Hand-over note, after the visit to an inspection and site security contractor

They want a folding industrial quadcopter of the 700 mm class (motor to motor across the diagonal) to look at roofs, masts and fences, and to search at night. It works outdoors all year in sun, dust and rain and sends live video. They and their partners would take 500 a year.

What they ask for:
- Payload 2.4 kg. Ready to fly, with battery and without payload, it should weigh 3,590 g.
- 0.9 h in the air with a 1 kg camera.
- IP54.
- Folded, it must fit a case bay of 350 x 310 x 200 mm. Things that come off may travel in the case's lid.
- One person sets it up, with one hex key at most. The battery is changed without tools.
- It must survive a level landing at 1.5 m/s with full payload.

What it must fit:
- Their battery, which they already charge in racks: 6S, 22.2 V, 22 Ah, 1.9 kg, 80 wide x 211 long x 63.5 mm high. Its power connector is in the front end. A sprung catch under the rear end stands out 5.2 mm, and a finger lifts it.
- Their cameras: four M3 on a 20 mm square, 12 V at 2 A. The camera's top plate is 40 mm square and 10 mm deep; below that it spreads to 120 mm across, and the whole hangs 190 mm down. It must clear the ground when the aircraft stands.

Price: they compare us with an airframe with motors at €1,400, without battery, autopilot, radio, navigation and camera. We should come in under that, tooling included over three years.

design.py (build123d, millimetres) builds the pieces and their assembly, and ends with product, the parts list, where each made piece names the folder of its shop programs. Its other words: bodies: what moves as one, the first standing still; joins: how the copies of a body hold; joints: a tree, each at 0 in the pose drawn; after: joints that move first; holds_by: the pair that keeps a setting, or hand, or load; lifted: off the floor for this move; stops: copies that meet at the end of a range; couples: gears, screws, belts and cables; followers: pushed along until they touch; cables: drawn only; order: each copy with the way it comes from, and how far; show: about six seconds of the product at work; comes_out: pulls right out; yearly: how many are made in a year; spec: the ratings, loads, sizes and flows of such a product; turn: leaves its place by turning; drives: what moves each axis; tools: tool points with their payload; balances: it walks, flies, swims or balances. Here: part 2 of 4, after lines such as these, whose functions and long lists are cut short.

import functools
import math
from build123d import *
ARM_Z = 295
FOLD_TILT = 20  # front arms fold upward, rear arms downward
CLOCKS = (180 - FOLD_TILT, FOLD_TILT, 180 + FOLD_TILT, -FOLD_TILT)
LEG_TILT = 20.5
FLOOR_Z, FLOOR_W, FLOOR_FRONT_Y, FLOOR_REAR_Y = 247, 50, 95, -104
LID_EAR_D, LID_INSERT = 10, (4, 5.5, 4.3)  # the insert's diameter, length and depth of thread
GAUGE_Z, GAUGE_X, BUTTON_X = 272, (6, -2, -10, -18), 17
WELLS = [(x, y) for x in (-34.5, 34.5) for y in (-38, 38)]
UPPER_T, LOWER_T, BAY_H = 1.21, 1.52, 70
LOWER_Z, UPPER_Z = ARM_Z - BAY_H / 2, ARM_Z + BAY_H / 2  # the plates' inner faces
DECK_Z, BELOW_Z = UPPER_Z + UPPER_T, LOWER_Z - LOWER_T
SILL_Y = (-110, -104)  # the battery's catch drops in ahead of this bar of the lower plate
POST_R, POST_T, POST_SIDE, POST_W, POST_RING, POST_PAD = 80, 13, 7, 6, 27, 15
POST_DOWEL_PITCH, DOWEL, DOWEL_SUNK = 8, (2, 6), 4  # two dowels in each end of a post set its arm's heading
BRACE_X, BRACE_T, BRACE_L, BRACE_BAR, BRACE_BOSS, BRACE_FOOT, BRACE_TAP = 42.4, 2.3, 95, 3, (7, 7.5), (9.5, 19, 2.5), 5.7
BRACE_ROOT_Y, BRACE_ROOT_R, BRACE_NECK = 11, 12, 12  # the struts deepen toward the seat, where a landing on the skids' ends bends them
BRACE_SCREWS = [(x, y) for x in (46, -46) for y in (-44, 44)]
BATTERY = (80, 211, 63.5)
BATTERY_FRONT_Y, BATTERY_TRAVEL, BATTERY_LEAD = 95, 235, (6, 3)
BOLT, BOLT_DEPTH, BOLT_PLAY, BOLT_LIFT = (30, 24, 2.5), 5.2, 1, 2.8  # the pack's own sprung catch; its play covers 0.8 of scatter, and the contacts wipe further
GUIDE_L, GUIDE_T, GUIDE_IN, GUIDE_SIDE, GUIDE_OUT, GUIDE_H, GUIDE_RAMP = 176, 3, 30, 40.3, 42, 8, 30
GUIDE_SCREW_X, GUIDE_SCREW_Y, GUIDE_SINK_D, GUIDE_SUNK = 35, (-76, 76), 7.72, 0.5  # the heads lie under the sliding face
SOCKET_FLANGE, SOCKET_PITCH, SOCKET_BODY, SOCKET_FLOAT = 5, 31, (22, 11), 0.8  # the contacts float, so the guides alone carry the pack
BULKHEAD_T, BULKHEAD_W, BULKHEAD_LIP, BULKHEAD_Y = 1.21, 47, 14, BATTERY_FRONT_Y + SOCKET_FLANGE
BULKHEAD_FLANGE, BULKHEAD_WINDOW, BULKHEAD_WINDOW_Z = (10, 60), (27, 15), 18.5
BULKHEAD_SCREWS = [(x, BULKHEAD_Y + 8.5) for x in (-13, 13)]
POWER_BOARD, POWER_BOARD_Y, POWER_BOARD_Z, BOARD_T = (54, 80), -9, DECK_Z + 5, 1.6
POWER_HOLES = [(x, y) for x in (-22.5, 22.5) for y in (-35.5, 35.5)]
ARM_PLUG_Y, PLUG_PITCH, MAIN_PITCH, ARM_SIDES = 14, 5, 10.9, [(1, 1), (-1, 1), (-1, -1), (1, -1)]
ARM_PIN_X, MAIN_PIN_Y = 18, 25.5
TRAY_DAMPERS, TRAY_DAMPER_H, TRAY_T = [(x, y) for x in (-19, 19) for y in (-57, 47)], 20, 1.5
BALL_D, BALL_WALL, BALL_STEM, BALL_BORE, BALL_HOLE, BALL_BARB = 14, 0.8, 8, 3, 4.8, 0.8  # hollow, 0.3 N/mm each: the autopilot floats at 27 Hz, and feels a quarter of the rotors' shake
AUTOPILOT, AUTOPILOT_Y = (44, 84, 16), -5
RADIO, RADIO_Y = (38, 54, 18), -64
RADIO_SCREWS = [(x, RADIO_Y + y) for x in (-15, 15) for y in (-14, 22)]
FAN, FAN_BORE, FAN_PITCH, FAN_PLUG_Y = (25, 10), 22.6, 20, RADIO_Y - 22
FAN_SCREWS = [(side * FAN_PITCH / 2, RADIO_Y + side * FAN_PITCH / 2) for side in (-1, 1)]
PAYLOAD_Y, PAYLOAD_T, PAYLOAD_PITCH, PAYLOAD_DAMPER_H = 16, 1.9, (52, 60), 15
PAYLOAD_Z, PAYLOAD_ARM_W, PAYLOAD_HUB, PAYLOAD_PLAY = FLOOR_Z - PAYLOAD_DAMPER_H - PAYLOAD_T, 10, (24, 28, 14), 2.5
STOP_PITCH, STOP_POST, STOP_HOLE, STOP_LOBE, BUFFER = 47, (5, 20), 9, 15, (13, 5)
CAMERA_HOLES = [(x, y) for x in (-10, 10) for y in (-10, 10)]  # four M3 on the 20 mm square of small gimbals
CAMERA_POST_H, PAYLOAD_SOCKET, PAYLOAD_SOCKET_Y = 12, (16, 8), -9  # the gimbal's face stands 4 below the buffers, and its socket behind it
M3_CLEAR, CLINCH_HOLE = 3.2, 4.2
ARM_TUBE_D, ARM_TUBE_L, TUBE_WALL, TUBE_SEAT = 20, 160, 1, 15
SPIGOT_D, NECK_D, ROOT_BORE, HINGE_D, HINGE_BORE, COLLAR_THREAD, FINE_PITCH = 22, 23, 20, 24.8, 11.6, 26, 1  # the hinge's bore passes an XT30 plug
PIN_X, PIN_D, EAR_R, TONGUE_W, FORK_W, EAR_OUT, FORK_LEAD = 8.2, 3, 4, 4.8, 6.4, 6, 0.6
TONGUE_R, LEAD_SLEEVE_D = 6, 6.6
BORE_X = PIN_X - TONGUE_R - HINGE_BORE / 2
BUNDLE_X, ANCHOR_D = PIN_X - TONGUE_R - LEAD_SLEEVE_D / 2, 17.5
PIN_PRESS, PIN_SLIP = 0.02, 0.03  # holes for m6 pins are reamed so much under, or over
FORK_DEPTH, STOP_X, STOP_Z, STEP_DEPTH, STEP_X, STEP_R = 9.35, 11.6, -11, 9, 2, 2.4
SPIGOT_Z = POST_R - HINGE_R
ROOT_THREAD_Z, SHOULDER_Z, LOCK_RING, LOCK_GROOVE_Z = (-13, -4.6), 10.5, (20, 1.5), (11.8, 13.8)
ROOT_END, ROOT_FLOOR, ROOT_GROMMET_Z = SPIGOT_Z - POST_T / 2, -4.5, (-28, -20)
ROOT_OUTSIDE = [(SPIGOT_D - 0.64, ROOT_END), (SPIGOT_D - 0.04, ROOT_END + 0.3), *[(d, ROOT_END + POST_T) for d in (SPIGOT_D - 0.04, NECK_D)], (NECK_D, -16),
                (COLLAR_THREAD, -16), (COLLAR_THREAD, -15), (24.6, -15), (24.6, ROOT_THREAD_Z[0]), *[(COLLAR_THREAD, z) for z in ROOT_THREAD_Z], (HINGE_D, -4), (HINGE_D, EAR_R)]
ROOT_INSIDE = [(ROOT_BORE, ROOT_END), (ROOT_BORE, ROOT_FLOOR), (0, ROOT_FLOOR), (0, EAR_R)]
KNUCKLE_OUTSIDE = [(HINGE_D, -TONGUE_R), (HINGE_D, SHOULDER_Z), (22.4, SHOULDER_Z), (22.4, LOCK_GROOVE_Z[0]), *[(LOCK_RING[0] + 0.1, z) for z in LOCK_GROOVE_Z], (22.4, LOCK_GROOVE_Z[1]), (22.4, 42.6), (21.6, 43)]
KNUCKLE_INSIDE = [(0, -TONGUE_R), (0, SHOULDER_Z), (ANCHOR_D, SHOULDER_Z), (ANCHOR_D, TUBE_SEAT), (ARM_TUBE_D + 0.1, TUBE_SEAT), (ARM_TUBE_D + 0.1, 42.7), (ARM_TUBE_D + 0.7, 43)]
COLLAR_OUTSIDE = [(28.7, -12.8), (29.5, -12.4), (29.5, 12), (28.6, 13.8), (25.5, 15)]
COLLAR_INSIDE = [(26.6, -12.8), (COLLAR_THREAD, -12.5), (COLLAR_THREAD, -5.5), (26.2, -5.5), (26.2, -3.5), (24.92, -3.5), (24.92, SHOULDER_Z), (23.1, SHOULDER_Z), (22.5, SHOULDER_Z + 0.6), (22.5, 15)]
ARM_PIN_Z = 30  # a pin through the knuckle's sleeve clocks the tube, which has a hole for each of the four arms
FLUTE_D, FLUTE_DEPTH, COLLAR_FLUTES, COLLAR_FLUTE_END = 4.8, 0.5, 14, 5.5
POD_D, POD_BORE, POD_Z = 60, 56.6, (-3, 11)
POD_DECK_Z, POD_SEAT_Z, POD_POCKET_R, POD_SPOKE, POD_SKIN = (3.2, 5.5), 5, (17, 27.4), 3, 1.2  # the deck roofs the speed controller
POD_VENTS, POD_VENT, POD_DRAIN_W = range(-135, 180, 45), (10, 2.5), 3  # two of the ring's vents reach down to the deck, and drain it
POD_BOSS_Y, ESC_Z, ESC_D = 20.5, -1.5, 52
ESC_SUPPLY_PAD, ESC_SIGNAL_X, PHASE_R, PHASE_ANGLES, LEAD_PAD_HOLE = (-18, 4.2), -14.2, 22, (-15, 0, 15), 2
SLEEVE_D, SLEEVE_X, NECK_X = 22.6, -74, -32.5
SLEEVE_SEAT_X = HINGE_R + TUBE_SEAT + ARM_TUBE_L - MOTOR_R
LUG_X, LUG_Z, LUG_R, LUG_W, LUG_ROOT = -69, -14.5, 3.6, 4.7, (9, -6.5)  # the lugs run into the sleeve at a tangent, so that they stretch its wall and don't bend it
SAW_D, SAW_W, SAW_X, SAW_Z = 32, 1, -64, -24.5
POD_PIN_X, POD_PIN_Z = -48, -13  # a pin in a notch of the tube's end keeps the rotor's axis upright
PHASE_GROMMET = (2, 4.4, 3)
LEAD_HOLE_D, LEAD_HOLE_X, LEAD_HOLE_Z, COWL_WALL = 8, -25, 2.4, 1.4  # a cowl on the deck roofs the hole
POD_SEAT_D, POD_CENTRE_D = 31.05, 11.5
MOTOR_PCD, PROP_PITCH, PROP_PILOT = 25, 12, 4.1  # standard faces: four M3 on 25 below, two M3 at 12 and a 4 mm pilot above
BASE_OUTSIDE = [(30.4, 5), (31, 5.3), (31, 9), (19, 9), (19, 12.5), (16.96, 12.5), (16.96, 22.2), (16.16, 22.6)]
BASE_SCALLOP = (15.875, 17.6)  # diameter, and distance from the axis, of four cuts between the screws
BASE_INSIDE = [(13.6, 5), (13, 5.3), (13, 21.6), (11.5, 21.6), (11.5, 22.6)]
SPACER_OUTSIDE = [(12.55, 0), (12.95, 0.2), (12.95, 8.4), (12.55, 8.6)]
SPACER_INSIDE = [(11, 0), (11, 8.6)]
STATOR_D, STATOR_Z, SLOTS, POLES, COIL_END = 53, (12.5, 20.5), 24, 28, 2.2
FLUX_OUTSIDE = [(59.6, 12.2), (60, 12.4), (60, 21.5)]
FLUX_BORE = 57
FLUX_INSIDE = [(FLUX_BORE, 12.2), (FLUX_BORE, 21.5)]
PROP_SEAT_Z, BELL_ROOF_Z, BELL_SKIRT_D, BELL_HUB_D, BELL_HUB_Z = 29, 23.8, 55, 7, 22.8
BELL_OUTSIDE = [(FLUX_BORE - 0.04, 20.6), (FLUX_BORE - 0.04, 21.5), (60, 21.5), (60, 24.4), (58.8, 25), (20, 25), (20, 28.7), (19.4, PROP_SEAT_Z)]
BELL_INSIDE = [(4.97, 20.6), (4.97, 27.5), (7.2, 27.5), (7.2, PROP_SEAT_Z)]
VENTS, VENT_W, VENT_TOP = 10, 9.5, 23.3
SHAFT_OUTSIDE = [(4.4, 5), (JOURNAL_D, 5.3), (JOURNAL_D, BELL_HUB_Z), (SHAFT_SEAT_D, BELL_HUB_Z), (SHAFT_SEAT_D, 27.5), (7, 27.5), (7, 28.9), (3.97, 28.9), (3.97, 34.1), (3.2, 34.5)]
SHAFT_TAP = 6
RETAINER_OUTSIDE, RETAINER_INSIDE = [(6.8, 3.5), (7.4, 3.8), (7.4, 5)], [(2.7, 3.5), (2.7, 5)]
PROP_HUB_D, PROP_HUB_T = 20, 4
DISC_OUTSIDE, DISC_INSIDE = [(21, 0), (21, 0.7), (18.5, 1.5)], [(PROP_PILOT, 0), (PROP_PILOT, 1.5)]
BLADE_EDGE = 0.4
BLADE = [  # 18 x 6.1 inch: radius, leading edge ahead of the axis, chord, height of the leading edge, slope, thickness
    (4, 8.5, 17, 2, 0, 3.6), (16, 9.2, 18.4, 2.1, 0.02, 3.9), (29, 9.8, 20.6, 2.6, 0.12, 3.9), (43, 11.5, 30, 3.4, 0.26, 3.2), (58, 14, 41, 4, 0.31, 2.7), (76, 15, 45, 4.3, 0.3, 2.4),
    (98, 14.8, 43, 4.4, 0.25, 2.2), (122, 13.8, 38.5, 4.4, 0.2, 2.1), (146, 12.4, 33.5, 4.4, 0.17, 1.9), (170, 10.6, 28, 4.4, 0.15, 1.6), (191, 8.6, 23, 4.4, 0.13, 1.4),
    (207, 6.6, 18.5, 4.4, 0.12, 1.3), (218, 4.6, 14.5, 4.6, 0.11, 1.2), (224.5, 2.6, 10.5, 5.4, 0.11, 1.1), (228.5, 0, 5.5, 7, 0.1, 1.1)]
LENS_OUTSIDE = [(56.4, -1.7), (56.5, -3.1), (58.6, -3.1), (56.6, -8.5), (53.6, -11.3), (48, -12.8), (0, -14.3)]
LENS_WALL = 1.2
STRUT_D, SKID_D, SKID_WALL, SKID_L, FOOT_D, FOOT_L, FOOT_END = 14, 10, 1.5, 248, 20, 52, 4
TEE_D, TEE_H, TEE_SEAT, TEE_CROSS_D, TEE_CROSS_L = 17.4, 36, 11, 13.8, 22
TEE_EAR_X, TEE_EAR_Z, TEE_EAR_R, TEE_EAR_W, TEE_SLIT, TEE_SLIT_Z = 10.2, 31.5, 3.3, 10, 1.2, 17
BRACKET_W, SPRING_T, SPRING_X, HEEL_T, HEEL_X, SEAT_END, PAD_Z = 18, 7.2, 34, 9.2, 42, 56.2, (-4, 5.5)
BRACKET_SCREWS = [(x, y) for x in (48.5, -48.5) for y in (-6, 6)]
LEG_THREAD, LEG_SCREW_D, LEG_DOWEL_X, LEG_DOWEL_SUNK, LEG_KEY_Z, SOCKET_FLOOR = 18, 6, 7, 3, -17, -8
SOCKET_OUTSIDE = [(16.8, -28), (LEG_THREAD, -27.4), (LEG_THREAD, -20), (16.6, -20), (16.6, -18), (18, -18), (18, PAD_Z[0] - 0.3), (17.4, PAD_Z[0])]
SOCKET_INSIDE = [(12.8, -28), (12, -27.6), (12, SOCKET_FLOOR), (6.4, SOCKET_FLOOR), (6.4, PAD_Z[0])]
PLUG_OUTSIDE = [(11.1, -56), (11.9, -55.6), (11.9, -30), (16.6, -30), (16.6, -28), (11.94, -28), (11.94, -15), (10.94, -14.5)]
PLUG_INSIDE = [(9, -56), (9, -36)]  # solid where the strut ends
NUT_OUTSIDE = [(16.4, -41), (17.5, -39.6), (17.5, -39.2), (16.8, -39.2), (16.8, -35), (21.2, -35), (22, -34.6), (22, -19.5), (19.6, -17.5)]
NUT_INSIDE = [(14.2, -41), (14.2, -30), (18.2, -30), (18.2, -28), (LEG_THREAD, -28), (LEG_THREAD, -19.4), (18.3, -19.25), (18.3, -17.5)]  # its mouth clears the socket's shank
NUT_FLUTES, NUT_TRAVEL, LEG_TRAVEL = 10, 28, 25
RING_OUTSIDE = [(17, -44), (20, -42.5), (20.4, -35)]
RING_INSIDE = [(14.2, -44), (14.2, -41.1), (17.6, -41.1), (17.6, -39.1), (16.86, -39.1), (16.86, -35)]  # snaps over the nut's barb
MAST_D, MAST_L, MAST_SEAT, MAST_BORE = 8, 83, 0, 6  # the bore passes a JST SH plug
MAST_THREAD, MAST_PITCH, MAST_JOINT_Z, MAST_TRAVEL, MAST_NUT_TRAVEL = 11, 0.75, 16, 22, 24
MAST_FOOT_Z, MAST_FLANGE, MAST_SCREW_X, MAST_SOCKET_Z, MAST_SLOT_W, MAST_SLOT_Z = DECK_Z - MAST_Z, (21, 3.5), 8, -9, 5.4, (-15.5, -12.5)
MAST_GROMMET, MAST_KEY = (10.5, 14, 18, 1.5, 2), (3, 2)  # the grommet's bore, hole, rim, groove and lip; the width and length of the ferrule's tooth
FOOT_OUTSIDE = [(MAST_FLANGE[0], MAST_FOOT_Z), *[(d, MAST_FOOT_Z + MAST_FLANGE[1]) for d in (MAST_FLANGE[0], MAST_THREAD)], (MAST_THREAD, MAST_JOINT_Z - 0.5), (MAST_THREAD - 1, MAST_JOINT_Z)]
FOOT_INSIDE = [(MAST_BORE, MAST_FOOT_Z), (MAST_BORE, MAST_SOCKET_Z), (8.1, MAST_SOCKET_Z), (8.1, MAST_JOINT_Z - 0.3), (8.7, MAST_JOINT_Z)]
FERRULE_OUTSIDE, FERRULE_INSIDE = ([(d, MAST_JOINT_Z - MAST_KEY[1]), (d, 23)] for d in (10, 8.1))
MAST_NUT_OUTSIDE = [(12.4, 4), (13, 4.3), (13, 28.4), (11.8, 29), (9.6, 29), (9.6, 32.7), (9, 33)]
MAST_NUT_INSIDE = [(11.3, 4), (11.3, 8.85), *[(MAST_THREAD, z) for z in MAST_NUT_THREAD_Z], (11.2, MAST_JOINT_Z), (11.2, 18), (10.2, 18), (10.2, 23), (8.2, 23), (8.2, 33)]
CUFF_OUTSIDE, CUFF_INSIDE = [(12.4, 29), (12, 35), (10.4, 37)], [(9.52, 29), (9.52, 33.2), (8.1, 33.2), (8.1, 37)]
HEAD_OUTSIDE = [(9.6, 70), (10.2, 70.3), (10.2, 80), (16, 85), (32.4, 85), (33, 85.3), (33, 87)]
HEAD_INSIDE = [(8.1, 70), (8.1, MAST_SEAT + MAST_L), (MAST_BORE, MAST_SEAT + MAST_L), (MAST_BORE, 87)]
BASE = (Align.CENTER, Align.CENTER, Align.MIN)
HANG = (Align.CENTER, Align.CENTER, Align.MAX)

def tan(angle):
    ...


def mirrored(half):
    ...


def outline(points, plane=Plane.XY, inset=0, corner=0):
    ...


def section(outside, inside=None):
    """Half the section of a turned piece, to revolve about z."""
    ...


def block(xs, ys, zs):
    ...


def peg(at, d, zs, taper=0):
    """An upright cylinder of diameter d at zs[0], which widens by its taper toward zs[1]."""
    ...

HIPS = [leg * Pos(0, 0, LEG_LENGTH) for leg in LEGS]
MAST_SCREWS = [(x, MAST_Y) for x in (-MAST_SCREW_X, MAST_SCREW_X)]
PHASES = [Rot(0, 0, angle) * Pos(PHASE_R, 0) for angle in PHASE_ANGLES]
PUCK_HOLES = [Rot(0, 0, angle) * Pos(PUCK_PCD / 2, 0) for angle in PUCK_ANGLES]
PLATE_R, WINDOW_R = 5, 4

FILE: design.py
def brace_outline():
    """An M from the side: two struts rise from the leg bracket's seat, and two ties hang the lower plate from their heads."""
    end, high, (wide, deep) = BRACE_L / 2, BAY_H / 2, BRACE_BOSS
    half = [(17, -high), (end - BRACE_BAR, high - deep - 1), (end - BRACE_BAR, deep - high), (end - wide, deep - high), (end - wide, -high), (end, -high), (end, high),
            (end - wide, high), (end - wide, high - BRACE_NECK), (BRACE_ROOT_Y, deep - high)]
    with BuildSketch(Plane.YZ.offset(BRACE_X)) as brace:
        Polygon(*mirrored(half), align=None)
        for corners, radius in (((1, 2, 8), 2.5), ((9,), BRACE_ROOT_R)):
            fillet([v for v in brace.vertices() if any(math.dist((abs(v.X), v.Y), half[k]) < 0.01 for k in corners)], radius)
    return brace.sketch


def brace_pads():
    """What stands out of the web: (height, ys, zs) of the foot and of four bosses."""
    (wide, deep), (reach, long, thick), end, high = BRACE_BOSS, BRACE_FOOT, BRACE_L / 2, BAY_H / 2
    bosses = [(wide, sorted((y * end, y * (end - wide))), sorted((z * high, z * (high - deep)))) for y in (1, -1) for z in (1, -1)]
    return [(reach, (-long / 2, long / 2), (-high, thick - high)), *bosses]


def make_side_brace():
    """Stands between the plates beside the battery; it keeps them from racking, and takes the landing."""
    with BuildPart() as brace:
        extrude(brace_outline(), BRACE_T, dir=(1, 0, 0))
        add([block((BRACE_X, BRACE_X + height), ys, zs) for height, ys, zs in brace_pads()])
        for end in (1, -1):
            add([peg(at, d, (end * BAY_H / 2, end * (BAY_H / 2 - depth))) for at in BRACE_SCREWS[:2] for d, depth in ((3, BRACE_TAP), (2.5, BRACE_BOSS[1]))], mode=Mode.SUBTRACT)
        add([peg(at, M3_CLEAR, (-BAY_H / 2, 0)) for at in BRACKET_SCREWS[:2]], mode=Mode.SUBTRACT)
    return brace.part


def tray_outline():
    with BuildSketch() as tray:
        ys = sorted({y for x, y in TRAY_DAMPERS})
        with Locations((0, sum(ys) / 2)):
            RectangleRounded(AUTOPILOT[0] + 4, ys[1] - ys[0] + 10, PLATE_R)
            RectangleRounded(AUTOPILOT[0] - 14, AUTOPILOT[1] - 10, PLATE_R, mode=Mode.SUBTRACT)
    return tray.sketch


def make_autopilot_tray():
    with BuildPart() as tray:
        extrude(tray_outline(), TRAY_T)
        with Locations(TRAY_DAMPERS):
            Hole(BALL_HOLE / 2)
    return tray.part


def make_payload_plate():
    """A cross from damper to damper, a bar from buffer to buffer, and a tongue for the socket."""
    (*hub, eye), socket_y = PAYLOAD_HUB, PAYLOAD_SOCKET_Y - PAYLOAD_Y
    with BuildPart() as plate:
        with BuildSketch() as sketch:
            for side in (1, -1):
                SlotCenterPoint((0, 0), (side * PAYLOAD_PITCH[0] / 2, PAYLOAD_PITCH[1] / 2), PAYLOAD_ARM_W)
            SlotCenterToCenter(STOP_PITCH, STOP_LOBE)
            Rectangle(*hub)
            with Locations((0, socket_y - PAYLOAD_SOCKET[1] / 2 - 3)):
                RectangleRounded(PAYLOAD_SOCKET[0] + 6, hub[1], 3, align=(Align.CENTER, Align.MIN))
            fillet([v for v in sketch.vertices() if abs(v.X) < 20 and abs(v.Y) < 22], 1.5)
            Circle(eye / 2, mode=Mode.SUBTRACT)
            with GridLocations(*PAYLOAD_PITCH, 2, 2):
                Circle(M3_CLEAR / 2, mode=Mode.SUBTRACT)
            with Locations(CAMERA_HOLES):
                Circle(M3_CLEAR / 2, mode=Mode.SUBTRACT)
            with GridLocations(STOP_PITCH, 0, 2, 1):
                Circle(STOP_HOLE / 2, mode=Mode.SUBTRACT)
            with Locations((0, socket_y)):
                RectangleRounded(*PAYLOAD_SOCKET, 2, mode=Mode.SUBTRACT)
        extrude(amount=PAYLOAD_T)
    return plate.part


POST_HALF = [(-POST_PAD, 4), (-8, POST_RING / 2 - 1.2), (POST_SIDE - POST_W / 2, POST_RING / 2 + 1.5), (POST_SIDE - POST_W / 2, BAY_H / 2),
             (POST_SIDE + POST_W / 2, BAY_H / 2), (POST_SIDE + POST_W / 2, 10.5), (POST_PAD, 4)]
POST_TAP, POST_EYE_D, POST_EYE_Z = 8, 6, 20.5


def post_outline():
    with BuildSketch(Plane.YZ) as post:
        Polygon(*POST_HALF, *[(y, -z) for y, z in POST_HALF[::-1]], align=None)
        fillet([v for v in post.vertices() if 6 < abs(v.Y) < 20], 5)
    return post.sketch


def make_root_post():
    """Stands between the plates beside the battery, and holds one arm's root."""
    with BuildPart() as post:
        extrude(post_outline(), POST_T / 2, both=True)
        with Locations(Rot(0, 90, 0)):
            Cylinder(SPIGOT_D / 2, POST_T, mode=Mode.SUBTRACT)
        with Locations(Rot(90, 0, 0)):
            Cylinder(1.5, 2 * POST_PAD, mode=Mode.SUBTRACT)
            with GridLocations(0, 2 * POST_EYE_Z, 1, 2):
                Cylinder(POST_EYE_D / 2, 2 * POST_PAD, mode=Mode.SUBTRACT)
        for end in (1, -1):
            add([peg((0, POST_SIDE), d, (end * BAY_H / 2, end * (BAY_H / 2 - depth))) for d, depth in ((3, POST_TAP), (2.5, POST_TAP + 2))], mode=Mode.SUBTRACT)
            add([peg((x * POST_DOWEL_PITCH / 2, POST_SIDE), DOWEL[0] - PIN_PRESS, (end * BAY_H / 2, end * (BAY_H / 2 - DOWEL_SUNK - 1))) for x in (-1, 1)], mode=Mode.SUBTRACT)
    return post.part


GUIDE_RELIEF = 6.5
GUIDE_HOLES = [(WELLS[-1][0], k * WELLS[-1][1] / 3) for k in range(-5, 6)]  # they lighten it, and two clear the heads of the shell's screws
GUIDE_SECTION = [(GUIDE_IN, 0), (GUIDE_OUT, 0), (GUIDE_OUT, GUIDE_H), (GUIDE_SIDE + 0.6, GUIDE_H), (GUIDE_SIDE, GUIDE_H - 2), (GUIDE_SIDE, GUIDE_T), (GUIDE_IN, GUIDE_T)]


def make_battery_guide():
    with BuildPart() as guide:
        extrude(outline(GUIDE_SECTION, Plane.XZ), GUIDE_L / 2, both=True)
        ramps = mirrored([(GUIDE_L / 2, 0), (GUIDE_L / 2 - 2 * GUIDE_H / tan(GUIDE_RAMP), 2 * GUIDE_H)])
        extrude(outline(ramps, Plane.YZ), 2 * GUIDE_OUT, both=True, mode=Mode.INTERSECT)  # they funnel the pack in
        with Locations([(GUIDE_SCREW_X, y, GUIDE_T) for y in GUIDE_SCREW_Y]):
            CounterSinkHole(M3_CLEAR / 2, GUIDE_SINK_D / 2, counter_sink_angle=90)
        with Locations(GUIDE_HOLES):
            Hole(GUIDE_RELIEF / 2)
    return guide.part


def bulkhead_cutouts():
    with BuildSketch() as cutouts:
        RectangleRounded(SOCKET_BODY[0] + 0.6, SOCKET_BODY[1] + 0.6, 1)
        with GridLocations(SOCKET_PITCH, 0, 2, 1):
            Circle(M3_CLEAR / 2)
        with GridLocations(0, 2 * BULKHEAD_WINDOW_Z, 1, 2):
            RectangleRounded(*BULKHEAD_WINDOW, WINDOW_R)
    return cutouts.sketch


def channel(plane, width, depth, t):
    """A bent channel's section: its web along the plane's x, its flanges toward y."""
    with BuildSketch(plane) as bent:
        Polygon(*mirrored([(width / 2, 0), (width / 2, depth), (width / 2 - t, depth), (width / 2 - t, t)]), align=None)
        fillet(bent.vertices().group_by(Axis.Y)[1], t)
        fillet(bent.vertices().group_by(Axis.Y)[0], 2 * t)
    return bent.sketch


def make_bulkhead():
    """Carries the battery's socket; y = 0 is its face toward the battery. Its side flanges take the 400 N of a pack that is slammed home."""
    with BuildPart() as bulkhead:
        extrude(channel(Plane.ZY, BAY_H, BULKHEAD_LIP, BULKHEAD_T), BULKHEAD_W / 2 - 2 * BULKHEAD_T, both=True)
        extrude(channel(Plane.XY, BULKHEAD_W, BULKHEAD_FLANGE[0], BULKHEAD_T), BULKHEAD_FLANGE[1] / 2, both=True)
        extrude(Plane.XZ * bulkhead_cutouts(), 3, both=True, mode=Mode.SUBTRACT)
        with Locations([(x, y - BULKHEAD_Y) for x, y in BULKHEAD_SCREWS]):
            Cylinder(CLINCH_HOLE / 2, BAY_H, mode=Mode.SUBTRACT)
    return bulkhead.part


def make_power_board():
    with BuildPart() as board:
        with BuildSketch():
            RectangleRounded(*POWER_BOARD, 3)
            with Locations(POWER_HOLES):
                Circle(M3_CLEAR / 2, mode=Mode.SUBTRACT)
            with Locations([(x * ARM_PIN_X, y * ARM_PLUG_Y - POWER_BOARD_Y) for x, y in ARM_SIDES]), GridLocations(0, PLUG_PITCH, 1, 2):
                Circle(1.9 / 2, mode=Mode.SUBTRACT)  # XT30
            with Locations((0, MAIN_PIN_Y)), GridLocations(MAIN_PITCH, 0, 2, 1):
                Circle(3.8 / 2, mode=Mode.SUBTRACT)  # XT90
        extrude(amount=BOARD_T)
    return board.part


GAUGE_BOARD, GAUGE_BOARD_X = (32, 15), sum(GAUGE_X) / len(GAUGE_X)
GAUGE_LED_Y = 3.5  # the lamps stand near the board's lower edge


def make_gauge_board():
    with BuildPart() as board:
        with BuildSketch():
            RectangleRounded(*GAUGE_BOARD, 1.5)
            with Locations([(x - GAUGE_BOARD_X, GAUGE_LED_Y) for x in GAUGE_X]), GridLocations(2.54, 0, 2, 1):
                Circle(0.45, mode=Mode.SUBTRACT)
        extrude(amount=BOARD_T)
    return board.part


# ---- Arm
def ear_sketch(end, radius):
    """The knuckle round the hinge pin, which stands out of one half toward the other."""
    with BuildSketch(Plane.XZ) as ear:
        with Locations((PIN_X, 0)):
            Circle(radius)
        with Locations((0, -end * 40)):
            Rectangle(40, 80)
    return ear.sketch


def make_hinge_root():
    with BuildPart() as root:
        revolve(section(ROOT_OUTSIDE, ROOT_INSIDE))
        extrude(ear_sketch(1, EAR_R), 20, both=True, mode=Mode.INTERSECT)
        add(peg((BORE_X, 0), HINGE_BORE, (ROOT_FLOOR, EAR_R)), mode=Mode.SUBTRACT)
        add(block((0, 20), (-FORK_W / 2, FORK_W / 2), (-FORK_DEPTH, 9)), mode=Mode.SUBTRACT)  # its floor stops the folded arm
        add(block((STOP_X, 20), (-20, 20), (STOP_Z, 9)), mode=Mode.SUBTRACT)  # which bears on this flat's edge, and not on the thread
        lead = FORK_W / 2 + FORK_LEAD
        extrude(outline([(-lead, EAR_R), (0, EAR_R - lead / tan(30)), (lead, EAR_R)], Plane.YZ), 20, dir=(1, 0, 0), mode=Mode.SUBTRACT)  # leads the washers in
        with BuildSketch(Plane.XY.offset(-3)):
            with Locations([(STEP_X + 10, y * (EAR_OUT + 10)) for y in (1, -1)]):
                RectangleRounded(20, 20, STEP_R)
        extrude(amount=9, mode=Mode.SUBTRACT)
        with Locations(Pos(PIN_X, 0, 0) * Rot(90, 0, 0)):
            Cylinder((PIN_D + PIN_SLIP) / 2, 30, mode=Mode.SUBTRACT)  # the pin is bonded, so the ears bear no press
        with Locations([Pos(0, 0, SPIGOT_Z) * Rot(0, 0, a) * Rot(0, 90, 0) for a in (FOLD_TILT, -FOLD_TILT)]):
            Cylinder(3.1 / 2, 30, mode=Mode.SUBTRACT)  # two screws in the post clock it, for either hand
    return root.part


def make_arm_knuckle():
    with BuildPart() as knuckle:
        revolve(section(KNUCKLE_OUTSIDE, KNUCKLE_INSIDE))
        extrude(ear_sketch(-1, TONGUE_R), 20, both=True, mode=Mode.INTERSECT)
        add(peg((BORE_X, 0), HINGE_BORE, (-TONGUE_R, SHOULDER_Z + 0.5)), mode=Mode.SUBTRACT)
        add([block((0, 20), ys, (-TONGUE_R, 0)) for ys in ((TONGUE_W / 2, 20), (-20, -TONGUE_W / 2))], mode=Mode.SUBTRACT)
        with BuildSketch(Plane.XY.offset(STEP_DEPTH)):
            with Locations([(STEP_X + 10, y * (TONGUE_W / 2 + 10)) for y in (1, -1)]):
                RectangleRounded(20, 20, STEP_R)
        extrude(amount=-20, mode=Mode.SUBTRACT)
        with Locations(Pos(PIN_X, 0, 0) * Rot(90, 0, 0)):
            Cylinder((PIN_D + PIN_SLIP) / 2, 30, mode=Mode.SUBTRACT)
        with Locations(Pos(0, 0, ARM_PIN_Z) * Rot(0, 90, 0)):
            Cylinder((DOWEL[0] + 0.05) / 2, 20, align=BASE, mode=Mode.SUBTRACT)
    return knuckle.part


def make_arm_tube():
    """Along x from the motor's axis, as it lies in the pod."""
    start = SLEEVE_SEAT_X - ARM_TUBE_L
    with BuildPart() as tube:
        with BuildSketch(Plane.YZ.offset(start)):
            Circle(ARM_TUBE_D / 2)
            Circle(ARM_TUBE_D / 2 - TUBE_WALL, mode=Mode.SUBTRACT)
        extrude(amount=ARM_TUBE_L)
        with Locations([Pos(start - TUBE_SEAT + ARM_PIN_Z, 0, 0) * Rot(clock - 90, 0, 0) for clock in CLOCKS]):
            Cylinder((DOWEL[0] + 0.05) / 2, 20, align=BASE, mode=Mode.SUBTRACT)
        with BuildSketch():
            with Locations((SLEEVE_SEAT_X, 0)):
                SlotCenterToCenter(2 * (SLEEVE_SEAT_X - POD_PIN_X) + 1, DOWEL[0] + 0.05)
        extrude(amount=-ARM_TUBE_D, mode=Mode.SUBTRACT)
    return tube.part


def flute_radius(outside):
    return max(d for d, z in outside) / 2 + FLUTE_D / 2 - FLUTE_DEPTH


def make_arm_collar():
    with BuildPart() as collar:
        revolve(section(COLLAR_OUTSIDE, COLLAR_INSIDE))
        with Locations((0, 0, COLLAR_FLUTE_END)), PolarLocations(flute_radius(COLLAR_OUTSIDE), COLLAR_FLUTES):
            Cylinder(FLUTE_D / 2, 30, align=HANG, mode=Mode.SUBTRACT)
    return collar.part


def sleeve_core(end):
    """The cored taper behind the tube's seat, from x = end toward the motor."""
    taper = Solid.make_cone(8.7 + (NECK_X - end) * tan(2), 8.7, NECK_X - end, Plane((end, 0, 0), z_dir=(1, 0, 0)))
    return taper.split(Plane((NECK_X, 0, -2.8), z_dir=(-0.6, 0, 0.8)))


def lead_cowl():
    """Stands on the deck against the ring, over the end of the leads' hole."""
    deck, half = POD_DECK_Z[1], (LEAD_HOLE_D + COWL_WALL) / 2
    with BuildPart() as cowl:
        add(block((-POD_BORE / 2 - 0.8, LEAD_HOLE_X + COWL_WALL), (-half, half), (deck, LEAD_HOLE_Z + LEAD_HOLE_D / 2 + COWL_WALL)))
        draft(cowl.faces().filter_by(Axis.Z, reverse=True), Plane.XY.offset(deck), 3)
        fillet([e for e in cowl.edges() if e.center().Z > deck + 0.5 and e.center().X > -POD_BORE / 2], 0.8)
    return cowl.part


@functools.cache
def motor_mount_casting():
    low, high = POD_Z
    ring = [(POD_D + 2 * low * tan(1.5), low), (POD_D, 0), (POD_D - 2 * high * tan(1), high)]
    room = [(POD_BORE + 0.4, low), (POD_BORE - 0.2, POD_DECK_Z[0]), (0, POD_DECK_Z[0]), (0, POD_DECK_Z[1]), (POD_BORE - 0.2, POD_DECK_Z[1]), (POD_BORE + 0.4, high)]
    flank = [(SLEEVE_X, -12), (-42, -12), (-29.5, low + 0.3), (-20, low + 0.3), (-20, high - 0.4), (-31, high - 0.4), (-40, 12), (SLEEVE_X, 12)]
    with BuildPart() as mount:
        with BuildSketch() as sleeve:
            with BuildLine():
                Polyline((-38, SLEEVE_D / 2), (SLEEVE_X, SLEEVE_D / 2), (SLEEVE_X, 0), (-23, 0), (-23, 18))
                TangentArc((-38, SLEEVE_D / 2), (-23, 18), tangent=(1, 0))
            make_face()
        revolve(axis=Axis.X)
        extrude(outline(flank, Plane.XZ), 30, both=True, mode=Mode.INTERSECT)
        add(peg((0, 0), POD_D - 2, (-20, 20)), mode=Mode.SUBTRACT)
        revolve(section(ring, [room[0], room[1], room[4], room[5]]))
        add(peg((0, 0), POD_BORE, POD_DECK_Z))
        add(lead_cowl())
        with BuildSketch(Plane.XY.offset(POD_DECK_Z[1] - POD_SKIN)) as pockets:
            Circle(POD_POCKET_R[1])
            Circle(POD_POCKET_R[0], mode=Mode.SUBTRACT)
            with PolarLocations(0, 3, 30, 180):
                Rectangle(POD_D, POD_SPOKE, mode=Mode.SUBTRACT)
            fillet(pockets.vertices(), 1.5)
        extrude(amount=-2, mode=Mode.SUBTRACT)
        for angles, width, floor in ((POD_VENTS, POD_VENT[0], high - POD_VENT[1]), ((90, -90), POD_DRAIN_W, POD_DECK_Z[1])):
            notch = outline(mirrored([(width / 2, floor), (width / 2 + (high + 1 - floor) * tan(3), high + 1)]), Plane.YZ.offset(POD_BORE / 2 - 2))
            for angle in angles:
                extrude(notch.rotate(Axis.Z, angle), 6, dir=Vector(1, 0).rotate(Axis.Z, angle), mode=Mode.SUBTRACT)
        add([peg((0, y), 5, (ESC_Z, POD_DECK_Z[1]), 3) for y in (POD_BOSS_Y, -POD_BOSS_Y)] + [peg((POD_PIN_X, 0), 5, (POD_PIN_Z, -9), 3)])
        with BuildSketch(Plane.XZ):
            with Locations((LUG_X, LUG_Z)):
                Circle(LUG_R)
                Polygon(*mirrored([(LUG_R, 0), (LUG_X - SLEEVE_X, LUG_ROOT[1] - LUG_Z)]), align=None)
        lug = extrude(amount=12, both=True, mode=Mode.PRIVATE)
        cheeks = mirrored([(LUG_W + 0.1, LUG_Z - 4), (LUG_W + 0.3, LUG_Z + 1.5), LUG_ROOT])
        add(lug & extrude(outline(cheeks, Plane.YZ), 90, both=True, mode=Mode.PRIVATE))
        add(sleeve_core(SLEEVE_SEAT_X), mode=Mode.SUBTRACT)
    return mount.part

def make_motor_mount():
    """Die cast: the pod's ring, the motor's deck and the clamp on the arm tube."""
    along = Rot(0, 90, 0)
    with BuildPart() as mount:
        add(motor_mount_casting())
        add(peg((0, 0), POD_SEAT_D, (POD_SEAT_Z, POD_Z[1])), mode=Mode.SUBTRACT)
        Cylinder(POD_CENTRE_D / 2, 30, mode=Mode.SUBTRACT)
        with PolarLocations(MOTOR_PCD / 2, 4, 45):
            Cylinder(M3_CLEAR / 2, 30, mode=Mode.SUBTRACT)
        with GridLocations(0, 2 * POD_BOSS_Y, 1, 2):
            Cylinder(2.5 / 2, 30, mode=Mode.SUBTRACT)
        with Locations(Pos(SLEEVE_SEAT_X, 0, 0) * along):
            Cylinder((ARM_TUBE_D + 0.03) / 2, 40, align=HANG, mode=Mode.SUBTRACT)
        with Locations(Pos(LEAD_HOLE_X, 0, LEAD_HOLE_Z) * along):
            Cylinder(LEAD_HOLE_D / 2, 12, align=HANG, mode=Mode.SUBTRACT)
        with BuildSketch(Plane.XZ):
            with Locations((SAW_X - 20, SAW_Z)):
                SlotCenterToCenter(40, SAW_D)
        extrude(amount=SAW_W / 2, both=True, mode=Mode.SUBTRACT)
        with Locations(Pos(LUG_X, 0, LUG_Z) * Rot(90, 0, 0)):
            Cylinder(2.5 / 2, 16, mode=Mode.SUBTRACT)
            Cylinder(2.7 / 2, 8, align=BASE, mode=Mode.SUBTRACT)
            with Locations((0, 0, LUG_W)):
                Cylinder(2.5, 8, align=BASE, mode=Mode.SUBTRACT)
        add(peg((POD_PIN_X, 0), DOWEL[0] + 0.05, (-20, 0)), mode=Mode.SUBTRACT)
        with Locations(PHASES):
            Cylinder((PHASE_GROMMET[1] - 0.4) / 2, 30, mode=Mode.SUBTRACT)
    return mount.part


def lens_body(depth):
    rim, side, *knee, pole = [(d / 2, z) for d, z in LENS_OUTSIDE[2:]]
    if depth:
        rim, side, knee, pole = (rim[0] - 2.2, rim[1] + 3), (side[0] - 1.5, side[1] + 0.3), [(knee[0][0] - 0.9, knee[0][1] + 0.9), (knee[1][0] - 0.2, knee[1][1] + depth)], (0, pole[1] + depth)
    with BuildPart() as lens:
        with BuildSketch(Plane.XZ):
            with BuildLine():
                Polyline(pole, (0, rim[1]), rim, side)
                ThreePointArc(side, *knee)
                TangentArc(pole, knee[1], tangent=(1, 0))
            make_face()
        revolve()
    return lens.part


LENS_SEAT, LENS_WELLS = ESC_Z - BOARD_T, [(0, POD_BOSS_Y), (0, -POD_BOSS_Y)]


def lens_room():
    return lens_body(LENS_WALL).cut(*[peg(at, 7, (LENS_SEAT, -20), 1) for at in LENS_WELLS])


def make_pod_lens():
    with BuildPart() as lens:
        add(lens_body(0))
        revolve(section(LENS_OUTSIDE[1::-1]))
        add(lens_room(), mode=Mode.SUBTRACT)
        add([peg(at, 5, (LENS_SEAT - 1.5, -20), 1) for at in LENS_WELLS], mode=Mode.SUBTRACT)
        add([peg(at, 2.7, (0, -9)) for at in LENS_WELLS], mode=Mode.SUBTRACT)
        add(peg((5, 0), 3, (-9, -20)), mode=Mode.SUBTRACT)  # it breathes here, under the closed deck
    return lens.part


def make_speed_controller():
    with BuildPart() as board:
        with BuildSketch():
            Circle(ESC_D / 2)
            with GridLocations(0, 2 * POD_BOSS_Y, 1, 2):
                Circle(2.7 / 2, mode=Mode.SUBTRACT)
            with Locations([(ESC_SUPPLY_PAD[0], y * ESC_SUPPLY_PAD[1]) for y in (1, -1)], PHASES):
                Circle(LEAD_PAD_HOLE / 2, mode=Mode.SUBTRACT)
        extrude(amount=BOARD_T)
    return board.part


# ---- Motor
def make_motor_base():
    with BuildPart() as base:
        revolve(section(BASE_OUTSIDE, BASE_INSIDE))
        with PolarLocations(BASE_SCALLOP[1], 4):
            Cylinder(BASE_SCALLOP[0] / 2, 30, mode=Mode.SUBTRACT)
        with PolarLocations(MOTOR_PCD / 2, 4, 45):
            Cylinder(1.5, 30, mode=Mode.SUBTRACT)
    return base.part


def make_bearing_spacer():
    with BuildPart() as spacer:
        revolve(section(SPACER_OUTSIDE, SPACER_INSIDE))
    return spacer.part


def make_flux_ring():
    with BuildPart() as ring:
        revolve(section(FLUX_OUTSIDE, FLUX_INSIDE))
    return ring.part


def make_motor_bell():
    with BuildPart() as bell:
        revolve(section(BELL_OUTSIDE, BELL_INSIDE))
        with BuildSketch(Plane.XY.offset(BELL_ROOF_Z)):
            Circle(BELL_SKIRT_D / 2)
            Circle(BELL_HUB_D / 2, mode=Mode.SUBTRACT)
        extrude(amount=-9, mode=Mode.SUBTRACT)
        add(peg((0, 0), 20, (0, BELL_HUB_Z)), mode=Mode.SUBTRACT)  # a wave spring under the hub preloads both bearings, and takes up the scatter of their stack
        with Locations((0, 0, VENT_TOP)), PolarLocations(POD_D / 2 - 2, VENTS):
            Box(10, VENT_W, 9, align=HANG, mode=Mode.SUBTRACT)
        with GridLocations(PROP_PITCH, 0, 2, 1):
            Cylinder(1.5, 40, align=BASE, mode=Mode.SUBTRACT)
    return bell.part


def make_motor_shaft():
    end = SHAFT_OUTSIDE[0][1]
    with BuildPart() as shaft:
        revolve(section(SHAFT_OUTSIDE))
        add([peg((0, 0), 2.5, (end, end + SHAFT_TAP)), peg((0, 0), 2.05, (end, end + SHAFT_TAP + 1.5))], mode=Mode.SUBTRACT)
    return shaft.part


def make_shaft_retainer():
    with BuildPart() as retainer:
        revolve(section(RETAINER_OUTSIDE, RETAINER_INSIDE))
    return retainer.part


def make_propeller_disc():
    with BuildPart() as disc:
        revolve(section(DISC_OUTSIDE, DISC_INSIDE))
        with GridLocations(PROP_PITCH, 0, 2, 1):
            Cylinder(M3_CLEAR / 2, 9, mode=Mode.SUBTRACT)
    return disc.part


def blade_line(station, hand, face):
    """Points across a blade from leading to trailing edge, on its top (1), its mean line (0) or its underside (-1)."""
    radius, lead, chord, height, slope, thickness = station
    points = []
    for part, full in ((0, 0), (0.12, 0.68), (0.33, 1), (0.56, 0.86), (0.79, 0.48), (1, 0)):
        camber = 4 * part * (1 - part) * chord * min(slope / 4, 0.04)
        points.append((radius, hand * (lead - part * chord), height - part * chord * slope + camber + face * (BLADE_EDGE + full * (thickness - BLADE_EDGE)) / 2))
    return points


def make_propeller(hand):
    sections = []
    for station in BLADE:
        top, under = blade_line(station, hand, 1), blade_line(station, hand, -1)
        sections.append(Face(Wire([Edge.make_spline(top), Edge.make_line(top[-1], under[-1]), Edge.make_spline(under[::-1]), Edge.make_line(under[0], top[0])])))
    with BuildPart() as propeller:
        blade = loft(sections)
        add(blade.rotate(Axis.Z, 180))
        Cylinder(PROP_HUB_D / 2, PROP_HUB_T, align=BASE)
        Cylinder(PROP_PILOT / 2, 12, mode=Mode.SUBTRACT)
        with GridLocations(PROP_PITCH, 0, 2, 1):
            Cylinder(M3_CLEAR / 2, 12, mode=Mode.SUBTRACT)
    return propeller.part


def make_propeller_ccw():
    return make_propeller(1)


def make_propeller_cw():
    return make_propeller(-1)


# ---- Leg
def pad_point(x, z):
    """A place by the right leg's top, seen from the tail."""
    return tuple((HIPS[0] * Pos(x, 0, z)).position)[::2]


def bracket_outline():
    """The bracket from the tail: the spring, a heel under each side brace, and the pads that the sockets are screwed to."""
    (low, high), tip = PAD_Z, BRACKET_W / 2 + 0.5
    (x, z), under = pad_point(0, low), BELOW_Z - HEEL_T
    half = [(SPRING_X, BELOW_Z - SPRING_T), (HEEL_X, under), (x - (z - under) / tan(LEG_TILT), under), pad_point(tip, low), pad_point(tip, high - 3), pad_point(4, high), pad_point(-4, high), (SEAT_END, BELOW_Z)]
    with BuildSketch(Plane.XZ) as side:
        Polygon(*mirrored(half), align=None)
        for corner, radius in ((half[0], 20), (half[-1], 2.5)):
            fillet([v for v in side.vertices() if math.dist((abs(v.X), v.Y), corner) < 0.01], radius)
    return side.sketch


def make_leg_bracket():
    with BuildPart() as bracket:
        extrude(bracket_outline(), BRACKET_W / 2, both=True)
        for hip in HIPS:
            with BuildSketch(Plane(hip)):
                Rectangle(20, 30, align=(Align.MIN, Align.CENTER))
                Circle(BRACKET_W / 2, mode=Mode.SUBTRACT)
            extrude(amount=9, both=True, mode=Mode.SUBTRACT)
            add([hip * peg((0, 0), LEG_SCREW_D, PAD_Z), hip * peg((LEG_DOWEL_X, 0), DOWEL[0] + PIN_SLIP, PAD_Z)], mode=Mode.SUBTRACT)
        add([peg(at, 3, (BELOW_Z, BELOW_Z - HEEL_T)) for at in BRACKET_SCREWS], mode=Mode.SUBTRACT)
    return bracket.part


def make_leg_socket():
    with BuildPart() as socket:
        revolve(section(SOCKET_OUTSIDE, SOCKET_INSIDE))
        add(peg((LEG_DOWEL_X, 0), DOWEL[0] - PIN_PRESS, (PAD_Z[0], PAD_Z[0] - LEG_DOWEL_SUNK - 0.5)), mode=Mode.SUBTRACT)
        with Locations(Pos(0, 0, LEG_KEY_Z + 1) * Rot(90, 0, 0)):
            Cylinder((PIN_D - PIN_PRESS) / 2, 30, mode=Mode.SUBTRACT)
    return socket.part


PLUG_SLOT = 3.1


def make_leg_plug():
    (bore, mouth), (_, floor) = PLUG_INSIDE
    with BuildPart() as plug:
        revolve(section(PLUG_OUTSIDE))
        add(peg((0, 0), bore, (mouth, floor)), mode=Mode.SUBTRACT)
        add(block((-PLUG_SLOT / 2, PLUG_SLOT / 2), (-9, 9), (LEG_KEY_Z - 1, 0)), mode=Mode.SUBTRACT)  # the socket's cross pin keeps the skid straight
    return plug.part


def make_leg_nut():
    with BuildPart() as nut:
        revolve(section(NUT_OUTSIDE, NUT_INSIDE))
        with PolarLocations(flute_radius(NUT_OUTSIDE), NUT_FLUTES):
            Cylinder(FLUTE_D / 2, 50, align=HANG, mode=Mode.SUBTRACT)
    return nut.part


def make_leg_ring():
    with BuildPart() as ring:
        revolve(section(RING_OUTSIDE, RING_INSIDE))
    return ring.part


def make_skid_tee(drilled=True):
    across = Rot(90, 0, 0)
    with BuildPart() as tee:
        revolve(section([(11, 0), (TEE_D, TEE_SEAT - 1), (TEE_D, TEE_H)]))
        for end in (1, -1):
            add(across * peg((0, 0), TEE_CROSS_D, (0, end * TEE_CROSS_L / 2), -1))
            add(Pos(TEE_EAR_X, 0, TEE_EAR_Z) * across * peg((0, 0), 2 * TEE_EAR_R, (0, end * TEE_EAR_W / 2), -1))
        with Locations(Pos(TEE_EAR_X, 0, TEE_EAR_Z) * across):
            Cylinder(2.7 / 2, 20, mode=Mode.SUBTRACT)
        if drilled:
            revolve(section([(0.01, TEE_SEAT - STRUT_D / 2 / tan(59)), (STRUT_D, TEE_SEAT), (STRUT_D, TEE_H)]), mode=Mode.SUBTRACT)
            with Locations(across):
                Cylinder((SKID_D + 0.1) / 2, 30, mode=Mode.SUBTRACT)
            add(block((0, 20), (-TEE_SLIT / 2, TEE_SLIT / 2), (TEE_SLIT_Z, TEE_H)), mode=Mode.SUBTRACT)
    return tee.part


def make_skid_sleeve():
    """z = 0 is the skid tube's end; the foam is stretched over it."""
    start = FOOT_END - FOOT_L
    with BuildPart() as sleeve:
        revolve(section([(FOOT_D, start), (FOOT_D, FOOT_END)], [(SKID_D - 0.4, start), (SKID_D - 0.4, 0), (4.5, 0), (4.5, FOOT_END)]))
        fillet([e for e in sleeve.edges().filter_by(GeomType.CIRCLE) if e.radius > SKID_D * 0.9], 2.5)
    return sleeve.part


# ---- Mast
def mast_slot(width):
    with BuildSketch(Plane.XZ) as slot:
        with Locations((0, sum(MAST_SLOT_Z) / 2)):
            SlotCenterToCenter(MAST_SLOT_Z[1] - MAST_SLOT_Z[0], width, rotation=90)
    return slot.sketch


def make_mast_foot():
    with BuildPart() as foot:
        revolve(section(FOOT_OUTSIDE, FOOT_INSIDE))
        extrude(mast_slot(MAST_SLOT_W), 9, dir=(0, 1, 0), mode=Mode.SUBTRACT)
        add(block((0, MAST_THREAD), (-MAST_KEY[0] / 2 - 0.03, MAST_KEY[0] / 2 + 0.03), (MAST_JOINT_Z - MAST_KEY[1] - 0.3, MAST_JOINT_Z)), mode=Mode.SUBTRACT)
        add([peg((x, 0), 3, (MAST_FOOT_Z, MAST_FOOT_Z + MAST_FLANGE[1])) for x, y in MAST_SCREWS], mode=Mode.SUBTRACT)
    return foot.part


def make_mast_ferrule():
    """Bonded on the tube; its tooth drops in the foot's notch, so that the compass points ahead."""
    wide, long = MAST_KEY
    with BuildPart() as ferrule:
        revolve(section(FERRULE_OUTSIDE, FERRULE_INSIDE))
        with BuildSketch(Plane.XY.offset(MAST_JOINT_Z)):
            Circle(MAST_THREAD / 2)
            Rectangle(MAST_THREAD, wide, align=(Align.MIN, Align.CENTER), mode=Mode.SUBTRACT)
        extrude(amount=-long, mode=Mode.SUBTRACT)
    return ferrule.part


def make_mast_nut():
    with BuildPart() as nut:
        revolve(section(MAST_NUT_OUTSIDE, MAST_NUT_INSIDE))
    return nut.part


def make_mast_cuff():
    with BuildPart() as cuff:
        revolve(section(CUFF_OUTSIDE, CUFF_INSIDE))
    return cuff.part


def make_mast_head():
    with BuildPart() as head:
        revolve(section(HEAD_OUTSIDE, HEAD_INSIDE))
        with Locations(PUCK_HOLES):
            Cylinder(2.7 / 2, 99, align=BASE, mode=Mode.SUBTRACT)
    return head.part


# ---- Bought parts
HEADS = {"ISO7380": {2.5: (4.7, 1.4, 1.5), 3: (5.7, 1.65, 2)}, "ISO4762": {2.5: (4.5, 2.5, 2), 6: (10, 6, 5)}, "ISO10642": {3: (6.72, 1.86, 2)},
         "TAPPING": {2.2: (4.2, 1.8, 1.6)}}  # head diameter, head height, key


def hexagon(flats, z):
    with BuildSketch(Plane.XY.offset(z)) as sketch:
        RegularPolygon(flats / 2, 6, major_radius=False)
    return sketch.sketch


@functools.cache
def make_screw(standard, d, length):
    head, high, key = HEADS[standard][d]
    crown = {"ISO7380": [(d, 0), (head, 0), (head, 0.25), (0.85 * head, 0.55 * high), (0.5 * head, high)], "ISO4762": [(d, 0), (head, 0), (head, high - 0.3), (head - 0.6, high)],
             "ISO10642": [(d, -high), (head, 0)], "TAPPING": [(d, 0), (head, 0), (head, 0.5 * high), (0.65 * head, high)]}[standard]
    with BuildPart() as screw:
        revolve(section([(0.76 * d, -length), (d, 0.12 * d - length), *crown]))
        extrude(hexagon(key, crown[-1][1]), -0.6 * high, mode=Mode.SUBTRACT)
    return screw.part


def make_nut(d, flats, high, cap=0):
    with BuildPart() as nut:
        extrude(hexagon(flats, 0), high)
        if cap:
            Cylinder(flats / 2 - 0.2, cap, align=BASE)
        Hole(d / 2)
    return nut.part


def make_ring(bore, outside, low, high):
    with BuildPart() as ring:
        revolve(section([(outside, low), (outside, high)], [(bore, low), (bore, high)]))
    return ring.part


def make_o_ring(bore, cord):
    with BuildPart() as ring:
        Torus((bore + cord) / 2, cord / 2)
    return ring.part


def make_dowel(d, length):
    with BuildPart() as dowel:
        revolve(section([(0.8 * d, 0), (d, 0.1 * d), (d, length - 0.1 * d), (0.8 * d, length)]))
    return dowel.part


def make_clinch_nut():
    with BuildPart() as nut:
        revolve(section([(CLINCH_HOLE, -0.9), (CLINCH_HOLE, 0), (6.3, 0), (6.3, 1.5)], [(3, -0.9), (3, 1.5)]))
    return nut.part


def make_lid_insert():
    """Closed at its end, so that no water passes the gasket by the thread."""
    d, length, tapped = LID_INSERT
    with BuildPart() as insert:
        Cylinder(d / 2, length, align=HANG)
        Cylinder(1.5, tapped, align=HANG, mode=Mode.SUBTRACT)
    return insert.part


def make_payload_damper():
    high = PAYLOAD_DAMPER_H
    with BuildPart() as damper:
        revolve(section([(10, 0), (10, 2), (8, high / 2), (10, high - 2), (10, high)]))
        add([peg((0, 0), 3, (0, 5.5)), peg((0, 0), 3, (high, high - 5.5))], mode=Mode.SUBTRACT)
    return damper.part


def make_payload_buffer():
    """The screw's head bears on a steel washer inside it."""
    d, high = BUFFER
    with BuildPart() as buffer:
        revolve(section([(d, 0), (d, high)], [(M3_CLEAR, 0), (M3_CLEAR, high / 2), (6.5, high / 2), (6.5, high)]))
    return buffer.part


def make_tray_damper():
    """Its barbed ends are pulled through the upper plate and the tray."""
    high, neck, head, bulge = TRAY_DAMPER_H, BALL_HOLE + 0.2, BALL_HOLE + 2 * BALL_BARB, BALL_D - BALL_STEM
    outside = [(4, -UPPER_T - 2), (head, -UPPER_T), (neck, -UPPER_T), (neck, 0), (BALL_STEM, 0), (BALL_STEM, high), (neck, high), (neck, high + TRAY_T), (head, high + TRAY_T), (4, high + TRAY_T + 2)]
    with BuildPart() as damper:
        with BuildSketch(Plane.XZ):
            Polygon(*[(d / 2, z) for d, z in [*outside, (BALL_BORE, outside[-1][1]), (BALL_BORE, outside[0][1])]], align=None)
            with Locations((0, high / 2)):
                SlotOverall(BALL_D, bulge)
                SlotOverall(BALL_D - 2 * BALL_WALL, bulge - 2 * BALL_WALL, mode=Mode.SUBTRACT)
            Rectangle(BALL_D, 3 * high, align=(Align.MIN, Align.CENTER), mode=Mode.INTERSECT)
            Rectangle(BALL_BORE, 3 * high, mode=Mode.SUBTRACT)
        revolve()
    return damper.part


def make_lead_anchor():
    """Moulded on the sleeved leads; it sits on the knuckle's floor, and takes the pull of folding."""
    with BuildPart() as anchor:
        revolve(section([(ANCHOR_D + 0.1, SHOULDER_Z), (ANCHOR_D + 0.1, SHOULDER_Z + 2.5), (11, TUBE_SEAT)]))
        add(peg((BUNDLE_X, 0), LEAD_SLEEVE_D, (SHOULDER_Z, TUBE_SEAT)), mode=Mode.SUBTRACT)
    return anchor.part


def make_mast_seal():
    bore, hole, rim, groove, lip = MAST_GROMMET
    with BuildPart() as seal:
        revolve(section([(rim, -groove - lip), (rim, -groove), (hole, -groove), (hole, 0), (rim, 0), (rim, lip)], [(bore, -groove - lip), (bore, lip)]))
        fillet([e for e in seal.edges().filter_by(GeomType.CIRCLE) if e.radius > hole / 2 + 1], 0.4 * lip)
    return seal.part


def make_slot_grommet():
    with BuildPart() as grommet:
        extrude(Pos(0, MAST_BORE / 2 - 1, 0) * (mast_slot(MAST_SLOT_W + 0.15) - mast_slot(MAST_SLOT_W - 1.2)), 4, dir=(0, 1, 0))
    return grommet.part


MAST_PLUG_Z, MAST_NOSE = (MAST_SEAT - 4, MAST_SEAT + 8), 4.4


def make_mast_plug():
    with BuildPart() as plug:
        revolve(section([(MAST_NOSE - 0.8, MAST_PLUG_Z[0]), (MAST_NOSE, MAST_PLUG_Z[0] + 0.4), (MAST_NOSE, MAST_SEAT), (MAST_BORE - 0.1, MAST_SEAT), (MAST_BORE - 0.1, MAST_PLUG_Z[1])]))
    return plug.part


def make_mast_socket():
    with BuildPart() as socket:
        add(peg((0, 0), MAST_D, (MAST_SOCKET_Z, MAST_SEAT - 0.5)))
        add(peg((0, 0), MAST_NOSE + 0.1, (MAST_PLUG_Z[0] - 0.5, MAST_SEAT)), mode=Mode.SUBTRACT)
    return socket.part


def make_stator():
    low, high = STATOR_Z
    with BuildPart() as stator:
        with BuildSketch(Plane.XY.offset(low)):
            Circle(STATOR_D / 2)
            Circle(STATOR_D / 2 - 1, mode=Mode.SUBTRACT)
            with PolarLocations(STATOR_D / 2, SLOTS, 180 / SLOTS):
                Rectangle(4, 1.4, mode=Mode.SUBTRACT)
            with PolarLocations(20, SLOTS):
                Rectangle(12, 1.8)
            Circle(15.5)
            Circle(17 / 2, mode=Mode.SUBTRACT)
        extrude(amount=high - low)
        with Locations((0, 0, (low + high) / 2)), PolarLocations(20.7, SLOTS):
            Box(8.4, 4, high - low + 2 * COIL_END)
    return stator.part


def make_magnets():
    with BuildPart() as magnets:
        with BuildSketch(Plane.XY.offset(STATOR_Z[0])):
            Circle(FLUX_BORE / 2 - 0.03)
            Circle(STATOR_D / 2 + 0.35, mode=Mode.SUBTRACT)
            with PolarLocations(STATOR_D / 2, POLES):
                Rectangle(3.2, 0.9, mode=Mode.SUBTRACT)
        extrude(amount=STATOR_Z[1] - STATOR_Z[0])
    return magnets.part


def make_slab(xs, ys, zs):
    with BuildPart() as slab:
        add(block(xs, ys, zs))
    return slab.part


def keyed_nose(play, y):
    """The battery connector's section: its top corners are cut off, so that the pack goes home only right way up."""
    x, z = SOCKET_BODY[0] / 2 + play, SOCKET_BODY[1] / 2 + play
    return outline(mirrored([(x, -z), (x, z - 4), (x - 4, z)]), Plane.XZ.offset(-y))


def make_battery():
    """y = 0 is its front, z = 0 its underside."""
    (width, length, height), (wide, long, thick), (run, rise) = BATTERY, BOLT, BATTERY_LEAD
    with BuildPart() as battery:
        Box(width, length, height, align=(Align.CENTER, Align.MAX, Align.MIN))
        fillet(battery.edges().filter_by(Axis.Z), 6)
        for z, side in ((0, 1), (height, -1)):
            extrude(outline([(0, z), (-run, z), (0, z + side * rise)], Plane.YZ), width, both=True, mode=Mode.SUBTRACT)
        extrude(Pos(0, 0, ARM_Z - LOWER_Z - GUIDE_T) * keyed_nose(SOCKET_FLOAT, 0), 10.2, dir=(0, -1, 0), mode=Mode.SUBTRACT)
        with Locations((0, -length, 18)):
            Box(46, 24, 14, mode=Mode.SUBTRACT)
        with Locations((0, 7.5 - length, 26)):
            Box(46, 9, 12, mode=Mode.SUBTRACT)  # fingers hook behind the lip to pull it
        add(block((-wide / 2 - 0.1, wide / 2 + 0.1), (-length, long + 0.1 - length), (0, thick + BOLT_LIFT)), mode=Mode.SUBTRACT)
    return battery.part


def make_battery_catch():
    """It rides over the frame's sill and clicks down ahead of it; a finger under its end lifts it. Its guide and spring are inside the pack."""
    (wide, long, thick), rear, face = BOLT, -BATTERY[1], SILL_Y[1] + BOLT_PLAY - BATTERY_FRONT_Y
    side = [(rear, thick), (rear, 0), (face, 0), (face, -BOLT_DEPTH), (face + 1.5, -BOLT_DEPTH), (rear + long, 0), (rear + long, thick)]
    with BuildPart() as catch:
        extrude(outline(side, Plane.YZ), wide / 2, both=True)
    return catch.part


def make_battery_socket():
    """y = 0 is the face that the battery stops on."""
    with BuildPart() as socket:
        with BuildSketch(Plane.XZ):
            RectangleRounded(SOCKET_PITCH + 8, SOCKET_BODY[1] + 3, 3)
            with GridLocations(SOCKET_PITCH, 0, 2, 1):
                Circle(1.5, mode=Mode.SUBTRACT)
        extrude(amount=-SOCKET_FLANGE)
        extrude(keyed_nose(0, 14), 24, dir=(0, -1, 0))
        chamfer([e for e in socket.edges().group_by(Axis.Y)[0]], 1.5)
    return socket.part


def make_plug(width, length, height):
    """A keyed plug in its socket on a board, pointing along +x from x = 0."""
    with BuildPart() as plug:
        extrude(outline([(-width / 2, 0), (width / 2, 0), (width / 2, 0.7 * height), (width / 2 - 0.3 * height, height), (-width / 2, height)], Plane.YZ), length)
    return plug.part


def make_small_plug(pins):
    """JST GH, at 1.25 pitch."""
    return make_plug(4.5 + 1.25 * (pins - 1), 8, 4.3)


AUTOPILOT_PORTS = [(x * (AUTOPILOT[0] / 2 + 1), y) for x in (-1, 1) for y in (-29, -20, 20)] + [(x, AUTOPILOT_Y + y * (AUTOPILOT[1] / 2 + 1)) for x in (-10, 0, 10) for y in (-1, 1)]
PORT_Z = 6.5


def make_autopilot():
    with BuildPart() as autopilot:
        with Locations((0, AUTOPILOT_Y)):
            Box(*AUTOPILOT, align=BASE)
        chamfer(autopilot.edges().group_by(Axis.Z)[-1], 2)
        for x, y in AUTOPILOT_PORTS:
            with Locations((x, y, PORT_Z)):
                Box(*((2, 7.5) if abs(x) > AUTOPILOT[0] / 2 else (7.5, 2)), 4.2)
    return autopilot.part


RADIO_FACE, RADIO_PORT_Z, RADIO_PORTS = RADIO_Y + RADIO[1] / 2 + 2, FLOOR_Z - 9, ((-15, 4), (-5, 4.5), (5, 4.5), (10, 4.5), (15, 4))  # place and width of each plug


def make_radio():
    with BuildPart() as radio:
        with Locations((0, RADIO_Y)):
            Box(*RADIO, align=HANG)
            with Locations((0, 0, -RADIO[2])), GridLocations(4.5, 0, 8, 1):
                Box(2.5, RADIO[1], 6, mode=Mode.SUBTRACT)
        add([peg(at, 5, (-RADIO[2], -9)) for at in FAN_SCREWS])
        add([peg(at, 3, (0, -6)) for at in RADIO_SCREWS] + [peg(at, 2.5, (-RADIO[2], 6 - RADIO[2])) for at in FAN_SCREWS], mode=Mode.SUBTRACT)
        for x, width in RADIO_PORTS:
            with Locations((x, RADIO_FACE - 1, RADIO_PORT_Z - FLOOR_Z)):
                Box(width, 2, 4 if abs(x) == 15 else 7.5)
        with Locations((0, FAN_PLUG_Y, -RADIO[2])):
            Box(4, 3, 4)
    return radio.part


def make_fan():
    """It blows up between the radio's fins; frame and impeller are drawn as one"""
    side, depth = FAN
    with BuildPart() as fan:
        with BuildSketch():
            RectangleRounded(side, side, 2)
            Circle(FAN_BORE / 2, mode=Mode.SUBTRACT)
            with GridLocations(FAN_PITCH, FAN_PITCH, 2, 2):
                Circle(1.4, mode=Mode.SUBTRACT)
            Circle(7)
        extrude(amount=-depth)
        with PolarLocations(9, 3, -90):
            Box(6, 2, 1.8, align=HANG)
        with Locations((0, 0, -6)), PolarLocations(8.7, 7):
            Box(4.2, 7, 0.6, rotation=(40, 0, 0))
    return fan.part


def make_payload_socket():
    with BuildPart() as socket:
        with BuildSketch():
            RectangleRounded(PAYLOAD_SOCKET[0] - 0.2, PAYLOAD_SOCKET[1] - 0.2, 2)
        extrude(amount=PAYLOAD_T)
        with Locations((0, 0, PAYLOAD_T)):
            Box(PAYLOAD_SOCKET[0] + 3, PAYLOAD_SOCKET[1] + 3, 10, align=BASE)
        Box(PAYLOAD_SOCKET[0] - 3, PAYLOAD_SOCKET[1] - 3, 10, mode=Mode.SUBTRACT)
    return socket.part
